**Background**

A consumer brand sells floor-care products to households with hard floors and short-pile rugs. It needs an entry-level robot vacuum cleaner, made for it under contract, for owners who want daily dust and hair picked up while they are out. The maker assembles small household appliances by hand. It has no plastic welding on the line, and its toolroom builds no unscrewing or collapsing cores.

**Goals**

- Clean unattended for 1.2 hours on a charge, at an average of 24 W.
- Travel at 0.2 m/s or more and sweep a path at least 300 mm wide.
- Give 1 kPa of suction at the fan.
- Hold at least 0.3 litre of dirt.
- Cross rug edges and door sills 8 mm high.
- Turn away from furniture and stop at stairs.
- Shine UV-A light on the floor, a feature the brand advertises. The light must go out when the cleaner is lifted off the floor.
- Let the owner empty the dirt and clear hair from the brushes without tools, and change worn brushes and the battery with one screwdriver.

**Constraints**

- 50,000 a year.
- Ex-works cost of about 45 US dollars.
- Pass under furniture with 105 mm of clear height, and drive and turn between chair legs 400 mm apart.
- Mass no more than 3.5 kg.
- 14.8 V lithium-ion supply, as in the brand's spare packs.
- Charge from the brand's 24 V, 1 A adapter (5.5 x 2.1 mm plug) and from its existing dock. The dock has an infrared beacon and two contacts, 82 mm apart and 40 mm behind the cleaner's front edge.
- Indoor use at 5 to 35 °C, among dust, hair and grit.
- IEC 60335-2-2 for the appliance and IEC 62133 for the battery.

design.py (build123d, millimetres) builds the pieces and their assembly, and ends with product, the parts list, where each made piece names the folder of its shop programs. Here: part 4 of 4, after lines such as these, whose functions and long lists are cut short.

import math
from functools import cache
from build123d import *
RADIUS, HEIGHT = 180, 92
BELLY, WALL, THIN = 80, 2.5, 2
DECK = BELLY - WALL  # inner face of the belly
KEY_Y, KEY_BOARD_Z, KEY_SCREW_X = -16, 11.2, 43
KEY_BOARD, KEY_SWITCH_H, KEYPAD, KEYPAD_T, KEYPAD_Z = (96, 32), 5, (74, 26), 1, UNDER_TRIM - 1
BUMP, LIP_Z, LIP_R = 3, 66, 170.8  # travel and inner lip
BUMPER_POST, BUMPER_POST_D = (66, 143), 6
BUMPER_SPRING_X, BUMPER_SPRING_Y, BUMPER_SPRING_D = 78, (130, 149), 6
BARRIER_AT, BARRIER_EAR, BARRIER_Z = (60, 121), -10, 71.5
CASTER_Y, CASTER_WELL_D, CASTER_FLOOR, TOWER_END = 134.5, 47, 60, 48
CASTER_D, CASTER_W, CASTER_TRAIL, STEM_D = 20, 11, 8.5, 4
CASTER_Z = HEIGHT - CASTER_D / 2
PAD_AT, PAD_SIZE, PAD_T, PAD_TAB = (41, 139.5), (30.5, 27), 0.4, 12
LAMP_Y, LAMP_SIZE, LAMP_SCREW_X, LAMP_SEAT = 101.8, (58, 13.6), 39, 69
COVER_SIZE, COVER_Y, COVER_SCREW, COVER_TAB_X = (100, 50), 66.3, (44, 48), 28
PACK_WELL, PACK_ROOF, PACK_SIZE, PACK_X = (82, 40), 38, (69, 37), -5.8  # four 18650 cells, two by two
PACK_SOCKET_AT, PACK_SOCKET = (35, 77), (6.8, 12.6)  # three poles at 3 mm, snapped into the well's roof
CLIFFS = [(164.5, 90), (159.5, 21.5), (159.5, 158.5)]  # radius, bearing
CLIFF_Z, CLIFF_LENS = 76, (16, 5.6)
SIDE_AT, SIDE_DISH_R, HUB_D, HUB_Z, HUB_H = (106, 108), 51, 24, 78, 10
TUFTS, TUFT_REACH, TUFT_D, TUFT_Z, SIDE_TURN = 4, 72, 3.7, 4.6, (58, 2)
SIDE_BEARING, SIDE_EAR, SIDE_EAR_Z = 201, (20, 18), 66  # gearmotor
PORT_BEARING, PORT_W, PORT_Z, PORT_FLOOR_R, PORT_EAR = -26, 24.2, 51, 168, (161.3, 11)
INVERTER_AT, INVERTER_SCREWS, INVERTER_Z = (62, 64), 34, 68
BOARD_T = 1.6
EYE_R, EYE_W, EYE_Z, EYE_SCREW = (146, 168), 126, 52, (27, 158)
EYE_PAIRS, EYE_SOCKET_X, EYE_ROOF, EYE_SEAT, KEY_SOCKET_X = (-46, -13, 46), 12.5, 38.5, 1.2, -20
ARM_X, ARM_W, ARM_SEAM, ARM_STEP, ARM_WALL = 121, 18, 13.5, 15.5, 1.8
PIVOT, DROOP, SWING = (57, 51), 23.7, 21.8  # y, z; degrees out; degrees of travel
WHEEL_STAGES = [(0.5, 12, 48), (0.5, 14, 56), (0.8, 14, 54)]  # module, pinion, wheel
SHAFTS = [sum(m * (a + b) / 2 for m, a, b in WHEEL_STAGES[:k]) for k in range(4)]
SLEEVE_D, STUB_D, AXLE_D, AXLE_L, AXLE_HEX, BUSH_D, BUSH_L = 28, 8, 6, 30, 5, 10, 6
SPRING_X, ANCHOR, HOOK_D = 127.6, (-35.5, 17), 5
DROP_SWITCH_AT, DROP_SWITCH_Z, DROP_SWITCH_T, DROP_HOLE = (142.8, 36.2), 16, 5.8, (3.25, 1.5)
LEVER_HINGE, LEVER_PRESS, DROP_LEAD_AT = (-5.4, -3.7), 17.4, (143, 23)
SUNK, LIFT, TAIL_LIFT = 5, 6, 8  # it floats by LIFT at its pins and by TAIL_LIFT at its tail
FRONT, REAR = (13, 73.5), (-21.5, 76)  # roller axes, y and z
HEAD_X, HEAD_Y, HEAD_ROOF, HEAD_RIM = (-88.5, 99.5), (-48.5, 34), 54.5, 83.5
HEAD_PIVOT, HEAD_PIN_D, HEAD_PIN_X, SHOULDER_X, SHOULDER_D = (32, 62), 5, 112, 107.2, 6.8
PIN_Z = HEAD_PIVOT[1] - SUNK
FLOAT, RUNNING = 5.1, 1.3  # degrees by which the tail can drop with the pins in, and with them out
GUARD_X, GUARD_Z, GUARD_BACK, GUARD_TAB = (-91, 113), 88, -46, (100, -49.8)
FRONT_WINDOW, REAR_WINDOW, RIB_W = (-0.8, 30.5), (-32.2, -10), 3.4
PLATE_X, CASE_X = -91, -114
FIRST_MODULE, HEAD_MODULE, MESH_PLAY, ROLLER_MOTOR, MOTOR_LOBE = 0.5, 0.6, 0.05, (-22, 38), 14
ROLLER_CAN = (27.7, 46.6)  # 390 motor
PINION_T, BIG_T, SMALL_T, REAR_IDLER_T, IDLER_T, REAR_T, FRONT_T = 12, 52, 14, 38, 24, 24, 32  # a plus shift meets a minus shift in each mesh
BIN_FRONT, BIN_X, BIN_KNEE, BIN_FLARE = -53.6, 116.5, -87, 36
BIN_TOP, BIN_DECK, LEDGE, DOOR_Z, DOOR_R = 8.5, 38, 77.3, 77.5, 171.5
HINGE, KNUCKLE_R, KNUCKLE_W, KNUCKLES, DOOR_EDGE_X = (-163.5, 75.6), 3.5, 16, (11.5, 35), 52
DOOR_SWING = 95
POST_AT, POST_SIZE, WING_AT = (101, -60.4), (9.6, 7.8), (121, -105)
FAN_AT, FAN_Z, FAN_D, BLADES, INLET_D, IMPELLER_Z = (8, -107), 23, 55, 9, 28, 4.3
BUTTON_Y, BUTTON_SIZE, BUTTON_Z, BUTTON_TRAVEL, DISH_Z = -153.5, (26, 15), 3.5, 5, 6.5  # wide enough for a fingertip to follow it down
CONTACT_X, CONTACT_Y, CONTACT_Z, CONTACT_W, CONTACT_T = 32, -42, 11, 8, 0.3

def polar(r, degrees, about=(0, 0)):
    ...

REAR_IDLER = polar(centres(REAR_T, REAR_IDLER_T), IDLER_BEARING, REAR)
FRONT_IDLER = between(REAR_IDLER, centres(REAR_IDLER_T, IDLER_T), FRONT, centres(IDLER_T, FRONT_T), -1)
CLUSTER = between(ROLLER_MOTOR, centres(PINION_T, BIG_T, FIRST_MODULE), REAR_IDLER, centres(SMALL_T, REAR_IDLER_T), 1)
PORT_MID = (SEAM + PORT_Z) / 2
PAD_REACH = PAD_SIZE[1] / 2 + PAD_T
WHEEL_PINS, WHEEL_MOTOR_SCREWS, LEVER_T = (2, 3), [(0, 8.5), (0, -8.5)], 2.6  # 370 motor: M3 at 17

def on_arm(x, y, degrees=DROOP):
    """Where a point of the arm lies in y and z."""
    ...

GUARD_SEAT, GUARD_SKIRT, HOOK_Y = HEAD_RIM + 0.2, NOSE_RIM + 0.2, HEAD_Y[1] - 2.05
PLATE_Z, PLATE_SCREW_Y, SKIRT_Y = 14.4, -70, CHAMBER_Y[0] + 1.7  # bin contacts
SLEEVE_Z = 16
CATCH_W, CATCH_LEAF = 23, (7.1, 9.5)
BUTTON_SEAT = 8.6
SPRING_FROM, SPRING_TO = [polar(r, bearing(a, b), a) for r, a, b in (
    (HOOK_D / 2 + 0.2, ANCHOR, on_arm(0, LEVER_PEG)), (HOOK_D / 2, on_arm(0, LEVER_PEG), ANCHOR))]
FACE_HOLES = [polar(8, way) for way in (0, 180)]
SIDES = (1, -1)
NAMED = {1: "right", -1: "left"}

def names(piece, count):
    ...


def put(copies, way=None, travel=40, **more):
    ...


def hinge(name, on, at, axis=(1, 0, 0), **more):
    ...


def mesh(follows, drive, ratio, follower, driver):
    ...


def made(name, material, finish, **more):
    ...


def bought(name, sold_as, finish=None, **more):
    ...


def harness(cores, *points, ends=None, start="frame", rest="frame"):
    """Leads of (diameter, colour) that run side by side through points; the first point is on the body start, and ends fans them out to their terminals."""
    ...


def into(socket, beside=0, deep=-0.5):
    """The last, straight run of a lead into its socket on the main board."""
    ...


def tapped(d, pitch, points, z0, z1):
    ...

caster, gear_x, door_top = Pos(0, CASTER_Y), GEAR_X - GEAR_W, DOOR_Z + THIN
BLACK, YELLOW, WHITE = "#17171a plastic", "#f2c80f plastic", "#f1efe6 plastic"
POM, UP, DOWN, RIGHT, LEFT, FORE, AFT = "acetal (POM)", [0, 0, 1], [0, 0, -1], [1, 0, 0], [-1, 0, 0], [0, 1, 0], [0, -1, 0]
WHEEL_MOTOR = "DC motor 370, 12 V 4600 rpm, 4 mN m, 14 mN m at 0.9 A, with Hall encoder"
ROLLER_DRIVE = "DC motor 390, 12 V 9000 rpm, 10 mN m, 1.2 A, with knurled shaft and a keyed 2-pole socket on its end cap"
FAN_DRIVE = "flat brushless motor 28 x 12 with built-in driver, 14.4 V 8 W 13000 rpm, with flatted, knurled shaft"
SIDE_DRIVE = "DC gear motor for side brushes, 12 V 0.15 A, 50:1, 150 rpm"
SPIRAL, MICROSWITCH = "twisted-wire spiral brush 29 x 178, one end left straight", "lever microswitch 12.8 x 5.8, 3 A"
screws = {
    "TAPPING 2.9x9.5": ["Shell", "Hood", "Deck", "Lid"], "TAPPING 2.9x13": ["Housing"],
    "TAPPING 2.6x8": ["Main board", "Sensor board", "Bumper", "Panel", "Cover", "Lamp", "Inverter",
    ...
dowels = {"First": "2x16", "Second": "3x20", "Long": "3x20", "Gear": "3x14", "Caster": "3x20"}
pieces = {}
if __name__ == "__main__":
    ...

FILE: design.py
    for entry in [
        *[made(name, "ABS", BLACK) for name in (
            "Chassis", "Top shell", "Bumper", "Switch panel", "Socket panel", "Battery cover", "Right arm case", "Left arm case", "Right arm cover",
            "Left arm cover", "Right hood", "Left hood", "Wheel", "Head housing", "Gear plate", "Gear case", "Bin lid", "Scroll", "Sensor carrier",
            "Rear drive cap", "Rear idle cap")],
        *[made(name, "ABS", "#2c2c33 plastic") for name in ("Bin wall", "Grille", "Lip strip")],
        made("Bin frame", "ABS", "#c9c9c6 plastic"), made("Bin deck", "ABS", "#55565c plastic"),
        made("Bin door", "PC", "clear"), made("Filter frame", "TPE", WHITE),
        made("Guard", "ABS", YELLOW), *[made(name, "TPE", "#f2c80f rubber") for name in ("Blade", "Flap")], made("Mouth seal", "rubber NBR", "black rubber"),
        made("Throat flap", "rubber NBR", "black rubber"),
        made("Top trim", "PC", BLACK), made("Keypad", "silicone", "clear"),
        made("Bumper window", "PC", "#1a0d10 plastic"), made("Lamp window", "acrylic", "clear"),
        *[made(name, POM, BLACK) for name in ("Caster body", "Pivot block", "Front drive cap", "Front idle cap", "Bin button")],
        *[made(name, POM, WHITE) for name in ("First gear", "Axle gear", "Cluster gear", "Front roller gear", "Rear roller gear", "Idle block")],
        *[made(name, "PA6", WHITE) for name in ("Wheel pinion", "Second gear", "Idler", "Rear idler")],
        *[made(name, "PA6", BLACK) for name in ("Caster roller", "Side hub", "Impeller")],
        made("Door catch", POM, "#e8871e plastic"), made("Screw plug", "silicone", "#d9a545 rubber"), made("Tyre", "TPE", "black rubber"),
        made("Battery pad", "foam", "black foam"), made("Door seal", "foam", "grey foam"), made("Felt seal", "felt", "grey felt"),
        made("Roller pinion", "brass C360", "brass"), made("Axle", "cold-heading steel C10C",
            "zinc steel", threads=tapped(3, 0.5, [(0, 0)], AXLE_L, AXLE_L - 7.5)),
        *[made(name, "cold-heading steel C10C", "zinc steel") for name in ("Caster stem", "Roller pin")],
        made("Hinge pin", "bolt steel 23MnB4", "zinc steel"),
        made("Charging pad", "brass C260", "nickel", set=True), made("Reflector", "aluminium 1050-H14", "aluminium"),
        made("Contact spring", "phosphor bronze", "nickel", flexible=True), made("Contact plate", "brass C260", "nickel"),
        *[made(name, "spring steel", "steel") for name in ("Arm spring", "Bumper spring", "Button spring")],
        *[made(name, "FR4", "green") for name in ("Main board", "Key board", "Sensor board")],
        bought("Wheel motor", WHEEL_MOTOR, "steel", grams=62, threads=tapped(3, 0.5, WHEEL_MOTOR_SCREWS, 0, -4)),
        bought("Wheel rotor", WHEEL_MOTOR, "steel", grams=2.6),
        bought("Roller motor", ROLLER_DRIVE, "steel", grams=106, threads=tapped(2.5, 0.45, FACE_HOLES, 0, -4)),
        bought("Roller rotor", ROLLER_DRIVE, "steel", grams=3.6),
        bought("Fan motor", FAN_DRIVE, "steel", grams=32, threads=tapped(2, 0.4, FACE_HOLES, 0, -4)), bought("Fan rotor", FAN_DRIVE, "steel", grams=0.5),
        bought("Side gearmotor", SIDE_DRIVE, "grey plastic", grams=43), bought("Side shaft", SIDE_DRIVE, WHITE, material=POM, grams=2),
        bought("Battery", "lithium-ion battery pack 14.8 V 2200 mAh, four 18650 cells, with protection board and thermistor", "blue plastic", grams=210),
        bought("Battery socket", "snap-in panel socket, 3 poles at 3 mm, 8 A", BLACK, material="PA6", grams=2),
        bought("Battery plug", "latching plug, 3 poles at 3 mm, 8 A", BLACK, material="PA6", grams=1.2),
        bought("Tuft", "tuft of nylon filaments, 68 long", "#e6e6e2 plastic", material="PA6", grams=0.5, flexible=True),
        bought("Brush barrel", "tufted nylon brush barrel 37 x 178, hexagon bore 11", BLACK, material="PP", grams=24),
        bought("Roller shaft", "ground steel shaft 3 h8 x 190", "steel", material="hardened shaft steel", grams=10.5),
        bought("Twisted stem", SPIRAL, "steel", material="stainless steel 304", grams=11), bought("Spiral bristles", SPIRAL, BLACK, material="PA6", grams=5),
        bought("Filter pleats", "pleated filter paper, cut to shape", "#e9e9e9 plastic", material="card", grams=5),
        bought("Cliff sensor", "infrared reflex sensor 18 x 7, 5 V, with leads for common plus, analogue output and emitter", "#2b2622 plastic", grams=2),
        bought("Light barrier", "slotted photo-interrupter, 4 mm gap, 5 V", BLACK, grams=1.5),
        bought("Drop switch", MICROSWITCH, BLACK, grams=0.8), bought("Switch lever", MICROSWITCH, "steel", material="stainless spring steel 301", grams=0.1),
        bought("UV tube", "cold-cathode UV-A tube 4 x 68, 1 W, with silicone caps", "white glass", material="glass", grams=4),
        bought("Lamp inverter", "cold-cathode lamp inverter 12 to 17 V, 1.5 W", "#b98a3c plastic", grams=12),
        bought("Main switch", "SWITCH rocker", BLACK), bought("Charging socket", "JACK 5.5x2.1"),
        bought("Socket nut", "ISO4035 M8x1"), bought("Switch nut", "ISO4032 M2"), bought("Caster clip", "DIN6799 3.2"),
        bought("Bumper washer", "large washer 3.2 x 9 x 0.8, ISO 7093", "zinc steel", material="mild steel S235", grams=0.4),
        bought("Peg washer", "large washer 2.7 x 8 x 0.8, DIN 9021", "zinc steel", material="mild steel S235", grams=0.3),
        bought("Axle bush", "sintered bronze bush 6 x 10 x 6", "bronze", material="sintered bronze", grams=2.2),
        bought("Roller bush", "sintered bronze bush 10 x 13 x 5", "bronze", material="sintered bronze", grams=1.9),
        *[bought(f"{use} screw", size) for size, uses in screws.items() for use in uses],
        *[bought(f"{use} pin", f"ISO2338 {size}") for use, size in dowels.items()],
    ]:
        pieces.update(entry)

    bodies = {
        "frame": ["Chassis-1"],
        "bumper": ["Bumper-1", "Bumper window-1"],
        "caster": ["Caster body-1", "Caster stem-1", "Caster clip-1", "Caster pin-1"],
        "caster roller": ["Caster roller-1"],
        "head": ["Head housing-1", "Gear plate-1", "Gear case-1", "Roller motor-1", "Guard-1", "Blade-1", "Flap-1", *names("Long pin", 3),
                 *[c for name in ("Housing screw", "Case screw", "Roller motor screw", "Gear pin", "Roller bush", "Idle block") for c in names(name, 2)]],
        "front roller": ["Front roller gear-1", "Brush barrel-1", "Front drive cap-1", "Front idle cap-1", "Roller shaft-1"],
        "rear roller": ["Rear roller gear-1", "Twisted stem-1", "Spiral bristles-1", "Rear drive cap-1", "Rear idle cap-1", "Roller pin-1"],
        "front idler": ["Idler-1"], "rear idler": ["Rear idler-1"], "cluster": ["Cluster gear-1"], "roller rotor": ["Roller rotor-1", "Roller pinion-1"],
        "bin": ["Bin frame-1", "Mouth seal-1", "Door seal-1", "Throat flap-1", "Bin wall-1", "Bin deck-1", "Scroll-1", "Fan motor-1", "Bin lid-1",
                "Grille-1", "Filter frame-1", "Filter pleats-1", "Button spring-1",
                *names("Deck screw", 4), *names("Lid screw", 4), *names("Scroll screw", 3),
                *[c for name in ("Wing screw", "Screw plug", "Contact plate", "Plate screw", "Fan screw",
                                 "Grille screw", "Door catch", "Catch screw") for c in names(name, 2)]],
        "impeller": ["Impeller-1", "Fan rotor-1"], "bin button": ["Bin button-1"],
        "bin door": ["Bin door-1", "Lip strip-1", *names("Hinge pin", 2), *names("Strip screw", 4)]}
    # Glue is adhesive film under the trim and foams, solvent cement at the window, cyanoacrylate at the mouth seal and throat flap,
    # and hot-melt round the cliff sensors, tufts and pleats. The pins and teeth of all three gearboxes get a grease for plastics.
    # Bushes, plain pins and end caps are also trapped by the parts that close over them, so their presses only locate them.
    joins = [
        ["Top trim-1", "Top shell-1", "glue"], ["Bumper window-1", "Bumper-1", "glue"],
        ["Battery pad-1", "Battery cover-1", "glue"], ["Main switch-1", "Switch panel-1", "snap"],
        ["Battery socket-1", "Chassis-1", "snap"], ["Battery plug-1", "Battery socket-1", "snap"],
        *[[c, "Chassis-1", "glue"] for c in names("Cliff sensor", 3)], *[[c, "Chassis-1", "stake"] for c in names("Charging pad", 2)],
        ["Caster stem-1", "Caster body-1", "press"], ["Caster pin-1", "Caster body-1", "snap"],
        *[[c, "Gear plate-1", "press"] for c in names("Roller bush", 2)], *[[c, "Gear case-1", "press"] for c in names("Gear pin", 2)],
        ["Roller pinion-1", "Roller rotor-1", "press"], ["Guard-1", "Head housing-1", "snap"], *[[c, "Guard-1", "snap"] for c in ("Blade-1", "Flap-1")],
        ["Front drive cap-1", "Brush barrel-1", "press"], ["Front idle cap-1", "Brush barrel-1", "press"],
        ["Roller shaft-1", "Front idle cap-1", "press"], ["Roller shaft-1", "Front drive cap-1", "press"],
        ["Rear drive cap-1", "Twisted stem-1", "press"], ["Rear idle cap-1", "Twisted stem-1", "press"], ["Roller pin-1", "Rear idle cap-1", "press"],
        ["Impeller-1", "Fan rotor-1", "press"], ["Filter pleats-1", "Filter frame-1", "glue"],
        ["Filter frame-1", "Bin deck-1", "press"], *[[c, "Bin frame-1", "glue"] for c in ("Mouth seal-1", "Door seal-1", "Throat flap-1")],
        *[[c, "Bin frame-1", "press"] for c in names("Screw plug", 2)], *[[c, "Bin door-1", "press"] for c in names("Hinge pin", 2)]]
    joints = [
        {"name": "bumper", "type": "slide", "on": "frame", "moves": "bumper", "at": [0, BUMPER_POST[1], LIP_Z], "axis": AFT, "range": [0, BUMP]},
        hinge("caster", "frame", (0, CASTER_Y, CASTER_FLOOR), UP), hinge("caster roller", "caster", (0, CASTER_Y + CASTER_TRAIL, CASTER_Z)),
        {"name": "head", "type": "turn-slide", "on": "frame", "moves": "head", "at": [0, HEAD_PIVOT[0], PIN_Z], "axis": UP, "about": RIGHT,
         "range": {"slide": [0, LIFT], "turn": [-FLOAT, 0]}, "holds_by": "load"},  # it rides on the floor by its own weight
        *[hinge(name, "head", (gear_x, y, z - SUNK)) for name, (y, z) in (("front roller", FRONT), ("rear roller", REAR), ("front idler", FRONT_IDLER),
            ("rear idler", REAR_IDLER), ("cluster", CLUSTER), ("roller rotor", ROLLER_MOTOR))],
        {"name": "bin", "type": "slide", "on": "frame", "moves": "bin", "at": [0, BIN_KNEE, LEDGE], "axis": AFT,
         "range": [0, 130], "comes_out": True, "after": {"bin button": BUTTON_TRAVEL}},
        {"name": "bin button", "type": "slide", "on": "bin", "moves": "bin button", "at": [0, BUTTON_Y, SLEEVE_Z], "axis": UP, "range": [0, BUTTON_TRAVEL]},
        hinge("impeller", "bin", (*FAN_AT, FAN_Z), UP),
        hinge("bin door", "bin", (0, *HINGE), range=[0, DOOR_SWING], holds_by="hand",
              after={"bin button": BUTTON_TRAVEL, "bin": 70, "right catch": 3, "left catch": 3})]
    stops = [
        *[{"joint": "bumper", "at": at, "between": ["Bumper-1", "Chassis-1"]} for at in (0, BUMP)],
        *[{"joint": joint, "at": at, "between": ["Head housing-1", stop]} for joint, at, stop in (
            ("head.slide", 0, "Chassis-1"), ("head.slide", LIFT, "Pivot block-1"), ("head.turn", 0, "Chassis-1"), ("head.turn", -FLOAT, "Pivot block-3"))],
        {"joint": "bin", "at": 0, "between": ["Bin frame-1", "Chassis-1"]},
        {"joint": "bin button", "at": 0, "between": ["Bin button-1", "Bin lid-1"]},
        {"joint": "bin button", "at": BUTTON_TRAVEL, "between": ["Bin button-1", "Scroll-1"]},
        {"joint": "bin door", "at": 0, "between": ["Bin door-1", "Bin frame-1"]},
        {"joint": "bin door", "at": DOOR_SWING, "between": ["Bin door-1", "Bin wall-1"]}]
    couples = [
        mesh("front idler", "front roller", -FRONT_T / IDLER_T, "Idler-1", "Front roller gear-1"),
        mesh("rear idler", "front idler", -IDLER_T / REAR_IDLER_T, "Rear idler-1", "Idler-1"),
        mesh("rear roller", "rear idler", -REAR_IDLER_T / REAR_T, "Rear roller gear-1", "Rear idler-1"),
        mesh("cluster", "rear idler", -REAR_IDLER_T / SMALL_T, "Cluster gear-1", "Rear idler-1"),
        mesh("roller rotor", "cluster", -BIG_T / PINION_T, "Roller pinion-1", "Cluster gear-1")]
    drives = [
        {"joint": "front roller", "by": ["Roller motor-1", "Roller rotor-1"], "rated": 0.08, "peak": 0.2, "speed": 5400},
        {"joint": "impeller", "by": ["Fan motor-1", "Fan rotor-1"], "rated": 0.004, "peak": 0.008, "speed": 78000}]
    springs = [{"copy": "Button spring-1", "from": ["bin button", [0, BUTTON_Y, BUTTON_SEAT]], "to": ["bin", [0, BUTTON_Y, FAN_Z]]}]
    limbs, followers, modules, brushes, fitting = [], [], [], [], []

    for n, s in enumerate(SIDES, 1):
        hand, out, inward = NAMED[s], [s, 0, 0], [-s, 0, 0]
        case, cover, hood = (f"{hand.title()} {name}-1" for name in ("arm case", "arm cover", "hood"))
        own = lambda name, count=1: [f"{name}-{count * (n - 1) + k + 1}" for k in range(count)]
        one = lambda name: f"{name}-{n}"
        shaft = [(s * ARM_X, *on_arm(x, 0)) for x in SHAFTS]
        train = [(f"{hand} rotor", "Wheel pinion"), (f"{hand} first gear", "First gear"),
                 (f"{hand} second gear", "Second gear"), (f"{hand} wheel", "Axle gear")]
        bodies.update({
            f"{hand} arm": [case, cover, one("Wheel motor"), one("First pin"), one("Second pin"), one("Peg washer"), one("Peg screw"),
                            *own("Arm screw", 4), *own("Wheel motor screw", 2), *own("Axle bush", 2)],
            f"{hand} rotor": [one("Wheel rotor"), one("Wheel pinion")], f"{hand} first gear": own("First gear"), f"{hand} second gear": own("Second gear"),
            f"{hand} wheel": [one(name) for name in ("Axle gear", "Axle", "Felt seal", "Wheel", "Tyre", "Wheel screw")],
            f"{hand} lever": own("Switch lever"), f"{hand} side brush": [one("Side shaft"), one("Side hub"), one("Hub screw"), *own("Tuft", TUFTS)]})
        joins += [
            [own("Axle bush", 2)[0], case, "press"], [own("Axle bush", 2)[1], cover, "press"],
            [one("Wheel pinion"), one("Wheel rotor"), "press"], [one("Axle gear"), one("Axle"), "press"], [one("Tyre"), one("Wheel"), "overmould"],
            *[[c, one("Side hub"), "glue"] for c in own("Tuft", TUFTS)]]
        joints += [
            hinge(f"{hand} arm", "frame", shaft[0], range=[0, SWING]), *[hinge(name, f"{hand} arm", at) for (name, _), at in zip(train, shaft)],
            hinge(f"{hand} lever", "frame", (s * (DROP_SWITCH_AT[0] - LEVER_HINGE[0]), DROP_SWITCH_AT[1] - LEVER_HINGE[1], DROP_SWITCH_Z), [0, 0, s],
                  range=[-LEVER_PRESS, 0]),
            hinge(f"{hand} side brush", "frame", (s * SIDE_AT[0], SIDE_AT[1], HUB_Z), UP)]
        stops += [{"joint": f"{hand} arm", "at": at, "between": [case, hood]} for at in (0, SWING)]
        couples += [mesh(train[k][0], train[k + 1][0], -WHEEL_STAGES[k][2] / WHEEL_STAGES[k][1], one(train[k][1]), one(train[k + 1][1])) for k in (2, 1, 0)]
        drives += [
            {"joint": f"{hand} wheel", "by": [one("Wheel motor"), one("Wheel rotor")], "rated": 0.2, "peak": 0.6, "speed": 400},
            {"joint": f"{hand} side brush", "by": [one("Side gearmotor"), one("Side shaft")], "rated": 0.03, "peak": 0.08, "speed": 900}]
        springs += [
            {"copy": one("Arm spring"), "from": ["frame", [s * SPRING_X, *SPRING_FROM]], "to": [f"{hand} arm", [s * SPRING_X, *SPRING_TO]]},
            {"copy": one("Bumper spring"), "from": ["frame", [s * BUMPER_SPRING_X, BUMPER_SPRING_Y[0], LIP_Z - 3.05]],
             "to": ["bumper", [s * BUMPER_SPRING_X, BUMPER_SPRING_Y[1], LIP_Z - 3.05]]}]
        limbs += [{"name": f"{hand} catch", "of": one("Door catch"), "box": [[-CATCH_W, 4.8, 2], [CATCH_W, 12, 50]],
                   "at": [s * POST_AT[0], POST_AT[1] + sum(CATCH_LEAF) / 2, BIN_DECK + 2], "axis": LEFT, "range": [0, 3]}]
        followers += [{"joint": f"{hand} lever", "between": [one("Switch lever"), case], "toward": -1}]
        modules += [
            {"group": f"{hand} axle", "steps": [put(one("Axle gear")), put(one("Axle"), inward)]},
            {"group": f"{hand} cover", "steps": [put(cover), put(own("Axle bush", 2)[1], out, 12)]},
            # The tyre is injected over the wheel in a second mould
            {"group": f"{hand} wheel", "steps": [put(one("Wheel")), put(one("Tyre"), in_place="poured")]},
            {"group": f"{hand} module", "steps": [
                put(case), put([one("Wheel motor"), one("Wheel rotor")], inward), put(own("Wheel motor screw", 2), out), put(one("Wheel pinion"), out),
                put([one("First pin"), one("Second pin"), own("Axle bush", 2)[0]], out), put(one("First gear"), out),
                put(one("Second gear"), out), put(f"@{hand} axle", out),
                put(f"@{hand} cover", out), put(own("Arm screw", 4), out), put(one("Felt seal"), out),
                put(f"@{hand} wheel", out), put(one("Wheel screw"), out), put(one("Peg washer"), inward), put(one("Peg screw"), inward)]},
            {"group": f"{hand} hood", "steps": [put(hood), put([one("Drop switch"), one("Switch lever")], UP, 50),
                                                put(one("Switch screw"), UP, 50), put(one("Switch nut"), DOWN)]},
            {"group": f"{hand} brush", "steps": [put(one("Side hub")),
                *[put(c, [*polar(1, SIDE_TURN[n - 1] + k * 360 / TUFTS), 0], 15) for k, c in enumerate(own("Tuft", TUFTS))]]}]
        fitting += [
            put([one("Side gearmotor"), one("Side shaft")], DOWN, 90), put(own("Gearmotor screw", 2), DOWN, 70),
            put(f"@{hand} module", DOWN, 120), put(one("Arm spring"), DOWN), put(f"@{hand} hood", DOWN, 60), put(own("Hood screw", 3), DOWN, 60)]
        brushes += [put(f"@{hand} brush", UP), put(one("Hub screw"), UP)]

    order = [
        *modules,
        {"group": "caster roller", "steps": [put("Caster roller-1"), put("Caster pin-1", RIGHT)]},
        {"group": "caster", "steps": [put("Caster body-1"), put("Caster stem-1", DOWN), put("@caster roller", UP)]},
        {"group": "gear case", "steps": [put("Gear case-1"), put(names("Gear pin", 2), RIGHT)]},
        {"group": "front roller", "steps": [put("Brush barrel-1"), put("Front drive cap-1", LEFT),
            put("Roller shaft-1", RIGHT, 190), put("Front idle cap-1", RIGHT)]},
        {"group": "rear roller", "steps": [put(["Twisted stem-1", "Spiral bristles-1"]), put("Rear drive cap-1", LEFT),
            put("Rear idle cap-1", RIGHT), put("Roller pin-1", RIGHT)]},
        {"group": "guard", "steps": [put("Guard-1"), put(["Blade-1", "Flap-1"], UP)]},
        {"group": "head", "steps": [
            put("Gear plate-1"), put([*names("Roller bush", 2), *names("Long pin", 3)], LEFT),
            put(["Roller motor-1", "Roller rotor-1"], RIGHT), put(names("Roller motor screw", 2), LEFT),
            put("Roller pinion-1", LEFT), put(["Front roller gear-1", "Rear roller gear-1"], LEFT), put("Idler-1", LEFT),
            put("Rear idler-1", LEFT), put("Cluster gear-1", LEFT),
            put("@gear case", LEFT), put(names("Case screw", 2), RIGHT, 60), put("Head housing-1", RIGHT, 60),
            put(names("Housing screw", 2), path=[[13.5, 0, 0], [0, 0, 30]]),
            *[put(name, path=[[4.8, 0, 0], [0, 0, 45]]) for name in ("@front roller", "@rear roller")], put(names("Idle block", 2), RIGHT)]},
        {"group": "switch panel", "steps": [put("Switch panel-1"), put("Main switch-1", [*polar(1, 180 - PORT_BEARING), 0])]},
        {"group": "socket panel", "steps": [put("Socket panel-1"), put("Charging socket-1", [*polar(1, PORT_BEARING), 0]),
            put("Socket nut-1", [*polar(-1, PORT_BEARING), 0])]},
        {"group": "bumper", "steps": [put("Bumper-1"), put("Bumper window-1", AFT, 10)]},
        {"group": "top", "steps": [put("Top shell-1"), put("Top trim-1", DOWN), put("Keypad-1", UP),
            put("Key board-1", UP), put(names("Key board screw", 2), UP)]},
        {"group": "battery cover", "steps": [put("Battery cover-1"), put("Battery pad-1", DOWN)]},
        {"group": "fan", "steps": [put("Scroll-1"), put(["Fan motor-1", "Fan rotor-1"], DOWN), put(names("Fan screw", 2), UP), put("Impeller-1", UP)]},
        {"group": "lid", "steps": [put("Bin lid-1"), put("Grille-1", UP), put(names("Grille screw", 2), UP, 60),
            put("Bin button-1", UP, 70), put("Button spring-1", UP, 70)]},
        {"group": "filter", "steps": [put("Filter frame-1"), put("Filter pleats-1", UP)]},
        {"group": "door", "steps": [put("Bin door-1"), put("Lip strip-1", UP), put(names("Strip screw", 4), UP)]},
        {"group": "bin", "steps": [
            put("Bin frame-1"), put("Mouth seal-1", FORE, 20), put("Door seal-1", UP, 20),
            put("Throat flap-1", path=[[0, -3, 0], [0, 0, 50]]),
            put("Bin wall-1", DOWN, 60), put(names("Wing screw", 2), UP), put(names("Screw plug", 2), UP),
            put("Bin deck-1", DOWN, 80), put(names("Deck screw", 4), DOWN),
            put("@fan", DOWN), put(names("Scroll screw", 3), DOWN), put(names("Contact plate", 2), DOWN),
            put(names("Plate screw", 2), DOWN), put("@lid", DOWN, 70), put(names("Lid screw", 4), UP, 60),
            put("@filter", UP, 50), put("@door", UP), put("Hinge pin-1", RIGHT, 110), put("Hinge pin-2", LEFT, 110),
            put(names("Door catch", 2), FORE, 20), put(names("Catch screw", 2), DOWN)]},
        put("Chassis-1"), put("Battery socket-1", UP, 50), put(names("Charging pad", 2), UP), put(names("Cliff sensor", 3), DOWN, 80),
        put("@caster", UP, 50), put("Caster clip-1", LEFT, 12),
        put("Lamp window-1", DOWN, 80), put("UV tube-1", DOWN, 80), put("Reflector-1", DOWN, 80), put(names("Lamp screw", 2), DOWN, 80),
        put("Lamp inverter-1", DOWN, 70), put(names("Inverter screw", 2), DOWN, 70),
        *fitting, put("@head", UP, 80), put(names("Pivot block", 3), UP, 60), put(names("Block screw", 3), UP, 60),
        put("@guard", turn={"at": [0, HEAD_Y[1], GUARD_SKIRT - SUNK], "axis": LEFT, "angle": 25}, path=[[0, -2, 2], [0, 0, 30]]),
        put(["@switch panel", "@socket panel"], DOWN, 50), put(names("Panel screw", 2), DOWN, 60),
        put(names("Light barrier", 2), DOWN, 70), put(names("Barrier screw", 2), DOWN, 80), put("@bumper", DOWN, 80),
        put(names("Bumper washer", 2), DOWN, 70), put(names("Bumper screw", 2), DOWN, 70),
        put(names("Bumper spring", 2), DOWN, 70), put("Sensor board-1", DOWN, 60), put("Sensor carrier-1", DOWN, 60),
        put(names("Sensor board screw", 2), DOWN, 60), put("Main board-1", DOWN), put(names("Main board screw", 4), DOWN),
        put(names("Contact spring", 2), DOWN), put(names("Contact screw", 2), DOWN), put("@bin", AFT, 140),
        put("@top", DOWN), put(names("Shell screw", 6), UP, 70), *brushes,
        put("Battery plug-1", UP), put("Battery-1", UP, 50),
        put("@battery cover", turn={"at": [0, COVER_Y + COVER_SIZE[1] / 2, BELLY - THIN], "axis": LEFT, "angle": 25}, path=[[0, -6, 3], [0, 0, 30]]),
        put(names("Cover screw", 2), UP)]

    # Rails
    #   24 V, 1 A: adapter, by the socket ("jack") or the dock pads ("pads"), each through a diode, then a 1.5 A fuse, a cut-off and a diode to the charger.
    #     The charger chip itself holds 0.9 A and 16.8 V and watches the pack's thermistor, with the main switch on or off.
    #     The controller reads pack, socket and pads, and opens the cut-off if the pack passes 17 V
    #   14.8 V, 2 A running, 4.5 A peak: battery, plug in its well ("battery"), 5 A fuse, main switch; feeds the motors and the lamp.
    #     The 12 V motors are pulsed down from it
    #   5 V, 0.5 A: step-down converter, fed by battery or adapter through two diodes; feeds the controller, encoders, sensors and keys
    # Loads and inputs; each lead ends in a keyed JST plug
    #   wheel motors, 0.9 A peak each: DRV8871 bridges; Hall encoders on the same six-core leads ("right wheel", "left wheel")
    #   roller motor, 1.2 A at its rating, cut off at 2.5 A: low-side MOSFET with shunt ("roller"); a loop of its lead lets the head out far enough to unplug
    #   side gearmotors, 0.15 A each, cut off at 0.6 A together: low-side MOSFET with shunt ("right brush", "left brush");
    #     the left socket has its poles the other way round, so the brushes turn against each other
    #   fan, 0.6 A: low-side MOSFET, two leads to the contact springs ("fan"), two more from the bin's plates to its motor
    #   lamp inverter, 0.1 A: low-side MOSFET, fed through the normally closed contacts of both drop switches ("lamp"); two high-voltage leads to the tube
    #     Comparators on the pulses of the three floor sensors pull the MOSFET's gate down when any of them loses the floor, whatever the controller does
    #   drop switches ("right drop", "left drop"): an arm at full droop presses its switch, which cuts the lamp and tells the controller to stop the wheels
    #   cliff and wall sensors ("... cliff", "eyes"): pulsed emitters, levels read through an analogue multiplexer with the light on and off
    #   bumper barriers, dock receiver, keys: inputs ("... bump", "eyes", "keys")
    #   main switch ("switch"): in the battery's plus, cuts all drives
    pad_z, cap_y, cap_z, spring_z, plate_z = DECK - PAD_T - 0.1, LAMP_Y - 3.6, LAMP_SEAT + 2, CONTACT_Z - 0.2, PLATE_Z - 0.2
    RED, DARK, HIGH = [(1.3, "red")], [(1.3, "black")], [(1.2, "white")]
    PACK = [(1.6, "red"), (1, "white"), (1.6, "black")]
    POWER, SENSE = RED + DARK, [(0.9, "red"), (0.9, "green"), (0.9, "black")]
    rocker = polar(PORT_FLOOR_R - 17.2, 180 - PORT_BEARING)
    cables = [
        *harness(PACK, (*PACK_SOCKET_AT, PACK_ROOF + 22.1), (35, 78, 66), (35, 72.5, 73), (35, 67.5, 66), (35, 67.5, 54), (33, 67.5, 47),
                 (PACK_X + PACK_SIZE[0] / 2, 67.5, 45)),
        *harness(PACK, (*PACK_SOCKET_AT, PACK_ROOF - 3.7), (35, 81, 30.8), (35, 87, 30.8), (34, 97, 32), (33, 101.5, 27.5), *into("battery", deep=9)),
        *harness(POWER, (*polar(PORT_FLOOR_R - 13.1, PORT_BEARING), PORT_MID), (133, -65, 24), (132, -62, 14), (133, -52, 7.2),
                 (128, -38, 7.2), (112, -22, 7.3), (101, -6, 12), (97, 5, 20), *into("jack")),
        *harness([(1.6, "red")] * 2, (*rocker, PORT_MID), (-129.5, -63, 24), (-130, -60, 13), (-133, -51, 7.2), (-128, -38, 7.2),
                 (-112, -20, 7.3), (-101, -3, 11), (-97, 6, 20), *into("switch", deep=9),
                 ends=[(*rocker, PORT_MID + s * 3.5) for s in SIDES]),
        *harness(POWER, (PLATE_X + ROLLER_CAN[1] + 7.1, ROLLER_MOTOR[0] - 1.2, ROLLER_MOTOR[1] - SUNK + 6.9), (-20, -27, 37), (20, -32, 30), (45, -30, 27),
                 (54, -21, 27), (45, -12, 27), (0, -13, 28), (-24, -13, 29), (-30, -6, 30.5), (-32, 3, 31.3),
                 (-42, 9, 31.3), (-52, 9, 31.3), (-68, 9, 31.3), (-80, 10, 31.3), (-98, 15, 31), (-99, 20, 25.5), *into("roller"), start="head"),
        *harness(RED, (CONTACT_X + 3.8, CONTACT_Y, spring_z), (48, -41, 12), (75, -32, 14), (100, -12, 15), (105, 8, 19), (99, 19, 22), *into("fan", -1)),
        *harness(DARK, (3.8 - CONTACT_X, CONTACT_Y, spring_z), (-16, -41, 13), (10, -36, 15.5), (32, -34.5, 15.5),
                 (72, -29, 16), (102, -13, 16.5), (107.5, 8, 19.5), (100, 21, 22), *into("fan", 1)),
        *harness(RED, (CONTACT_X, PLATE_SCREW_Y - 3.5, plate_z), (30, -82, 15), (24, -91, 16), (*polar(14.1, 55, FAN_AT), 16), start="bin", rest="bin"),
        *harness(DARK, (-CONTACT_X, PLATE_SCREW_Y - 3.5, plate_z), (-27, -83, 15), (-10, -91, 16), (*polar(14.1, 130, FAN_AT), 16), start="bin", rest="bin"),
        *harness([*SENSE, (0.9, "yellow")], (KEY_SOCKET_X, KEY_Y + KEY_BOARD[1] / 2 + 0.5, KEY_BOARD_Z + BOARD_T + 2.6), (-21, 9, 14),
                 (-38, 23, 11), (-75, 36, 11), (-102, 48, 14), (-103, 60, 21), *into("keys")),
        *harness([*POWER, (2.4, "white")], (EYE_SOCKET_X, EYE_R[0] - 1, EYE_Z - BOARD_T - 2.6), (13, 137, 46), (14, 120, 32), (13, 105, 23.5), *into("eyes")),
        *harness(POWER, (INVERTER_AT[0] - 3, INVERTER_AT[1] - 8, INVERTER_Z - 10.1), (58.5, 58, 50), (58, 75, 40), (57, 96, 34), (57, 102, 28), *into("lamp")),
        *harness(HIGH, (INVERTER_AT[0] - 6.6, INVERTER_AT[1] + 9, 62), (50, 78, 62), (46, 88, 64), (37, 92, 67), (32, 94.5, 70), (31, cap_y, cap_z)),
        *harness(HIGH, (INVERTER_AT[0] - 6.6, INVERTER_AT[1] + 6, 60), (48, 76, 59), (44, 91, 59),
                 (10, 93, 60), (-24, 91.5, 66), (-30, 94.5, 70), (-31, cap_y, cap_z)),
        *harness(SENSE, (-4, CLIFFS[0][0], CLIFF_Z - 7.1), (-8, 164.6, 63), (-20, 165, 60), (-33, 162, 60),
                 (-40, 146, 59), (-37, 128, 48), (-31, 108, 27), *into("front cliff"))]
    for s in SIDES:
        hand, sided = NAMED[s], lambda *points: [(s * x, y, z) for x, y, z in points]
        cables += [
            *harness([*POWER, (2, "white")], *sided((ARM_X - 36, *on_arm(0, 11.1)), (87, 50, 34.5), (98, 46, 30), (104, 40, 25), (99, 36, 23)),
                     *into(f"{hand} wheel"), start=f"{hand} arm"),
            *harness(SENSE, *sided((DROP_SWITCH_AT[0], DROP_SWITCH_AT[1] - 6.4, DROP_SWITCH_Z + DROP_SWITCH_T / 2),
                                   (DROP_LEAD_AT[0], DROP_LEAD_AT[1] + 1.5, 16.5), (*DROP_LEAD_AT, 11.5), (DROP_LEAD_AT[0], DROP_LEAD_AT[1] + 4, 7.2),
                                   (137, 38, 7.2), (120, 48, 7.2), (108, 52, 11), (101, 52, 20)), *into(f"{hand} drop")),
            *harness(POWER, *sided((84, 98, SIDE_EAR_Z - 23.1), (86, 96, 35), (96, 88, 27), (98, 79, 23.5)), *into(f"{hand} brush")),
            *harness(SENSE, *sided((*polar(*CLIFFS[1]), CLIFF_Z - 7.1), (148, 62, 60), (145, 78, 48), (130, 96, 34), (105, 110, 26), (78, 108, 23)),
                     *into(f"{hand} cliff")),
            *harness(SENSE, *sided((BARRIER_AT[0] - 4, BARRIER_AT[1], BARRIER_Z - 12.1), (55.5, 120, 51), (50, 113, 33), (46, 103, 24)), *into(f"{hand} bump")),
            *harness(RED if s > 0 else DARK, *sided((PAD_AT[0], PAD_AT[1] - PAD_REACH + 2.5, pad_z), (39.5, 126.5, 69), (33, 120, 54), (20, 113, 42)),
                     (s - 12, 106, 26), *into("pads", s))]

    product = {
        "name": "Robot vacuum cleaner",
        "yearly": 50000,
        "pieces": pieces, "bodies": bodies, "joins": joins, "joints": joints, "stops": stops, "couples": couples, "drives": drives,
        "springs": springs, "limbs": limbs, "followers": followers, "cables": cables, "order": order,
        "bends": [["Mouth seal-1", "Head housing-1"]],
        "show": [
            {"move": {"right arm": SWING, "left arm": SWING, "head.slide": LIFT, "head.turn": -RUNNING}, "seconds": 0.8},
            {"move": {"right wheel": 540, "left wheel": 540, "right side brush": 900, "left side brush": -900, "front roller": 1440,
                      "impeller": 5400, "caster": 180, "caster roller": -1440}, "seconds": 2.4, "steady": True},
            {"move": {"bumper": BUMP}, "seconds": 0.3},
            {"move": {"bumper": 0, "right wheel": 270, "left wheel": 810, "right side brush": 1440, "left side brush": -1440, "front roller": 2160,
                      "impeller": 8280, "caster": 90, "caster roller": -2160}, "seconds": 1.2, "steady": True},
            {"move": {"right arm": 0, "left arm": 0, "head.slide": 0, "head.turn": 0, "bin button": BUTTON_TRAVEL}, "seconds": 0.5},
            {"move": {"bin": 70, "right catch": 3, "left catch": 3}, "seconds": 0.7},
            {"move": {"bin door": 70}, "seconds": 0.7}],
        "spec": {"size": [2 * RADIUS, 2 * RADIUS, None], "grams": 3000, "volts": 14.8, "watts": 24, "run_hours": 1.2,
                 "flows": [{"of": "air", "bar": 0.01, "in": [HEAD_X[1] - 10, REAR_WINDOW[1] - 2, GUARD_Z - SUNK - 3], "out": [20, 8 - RADIUS, 50], "bore": 2}]}}
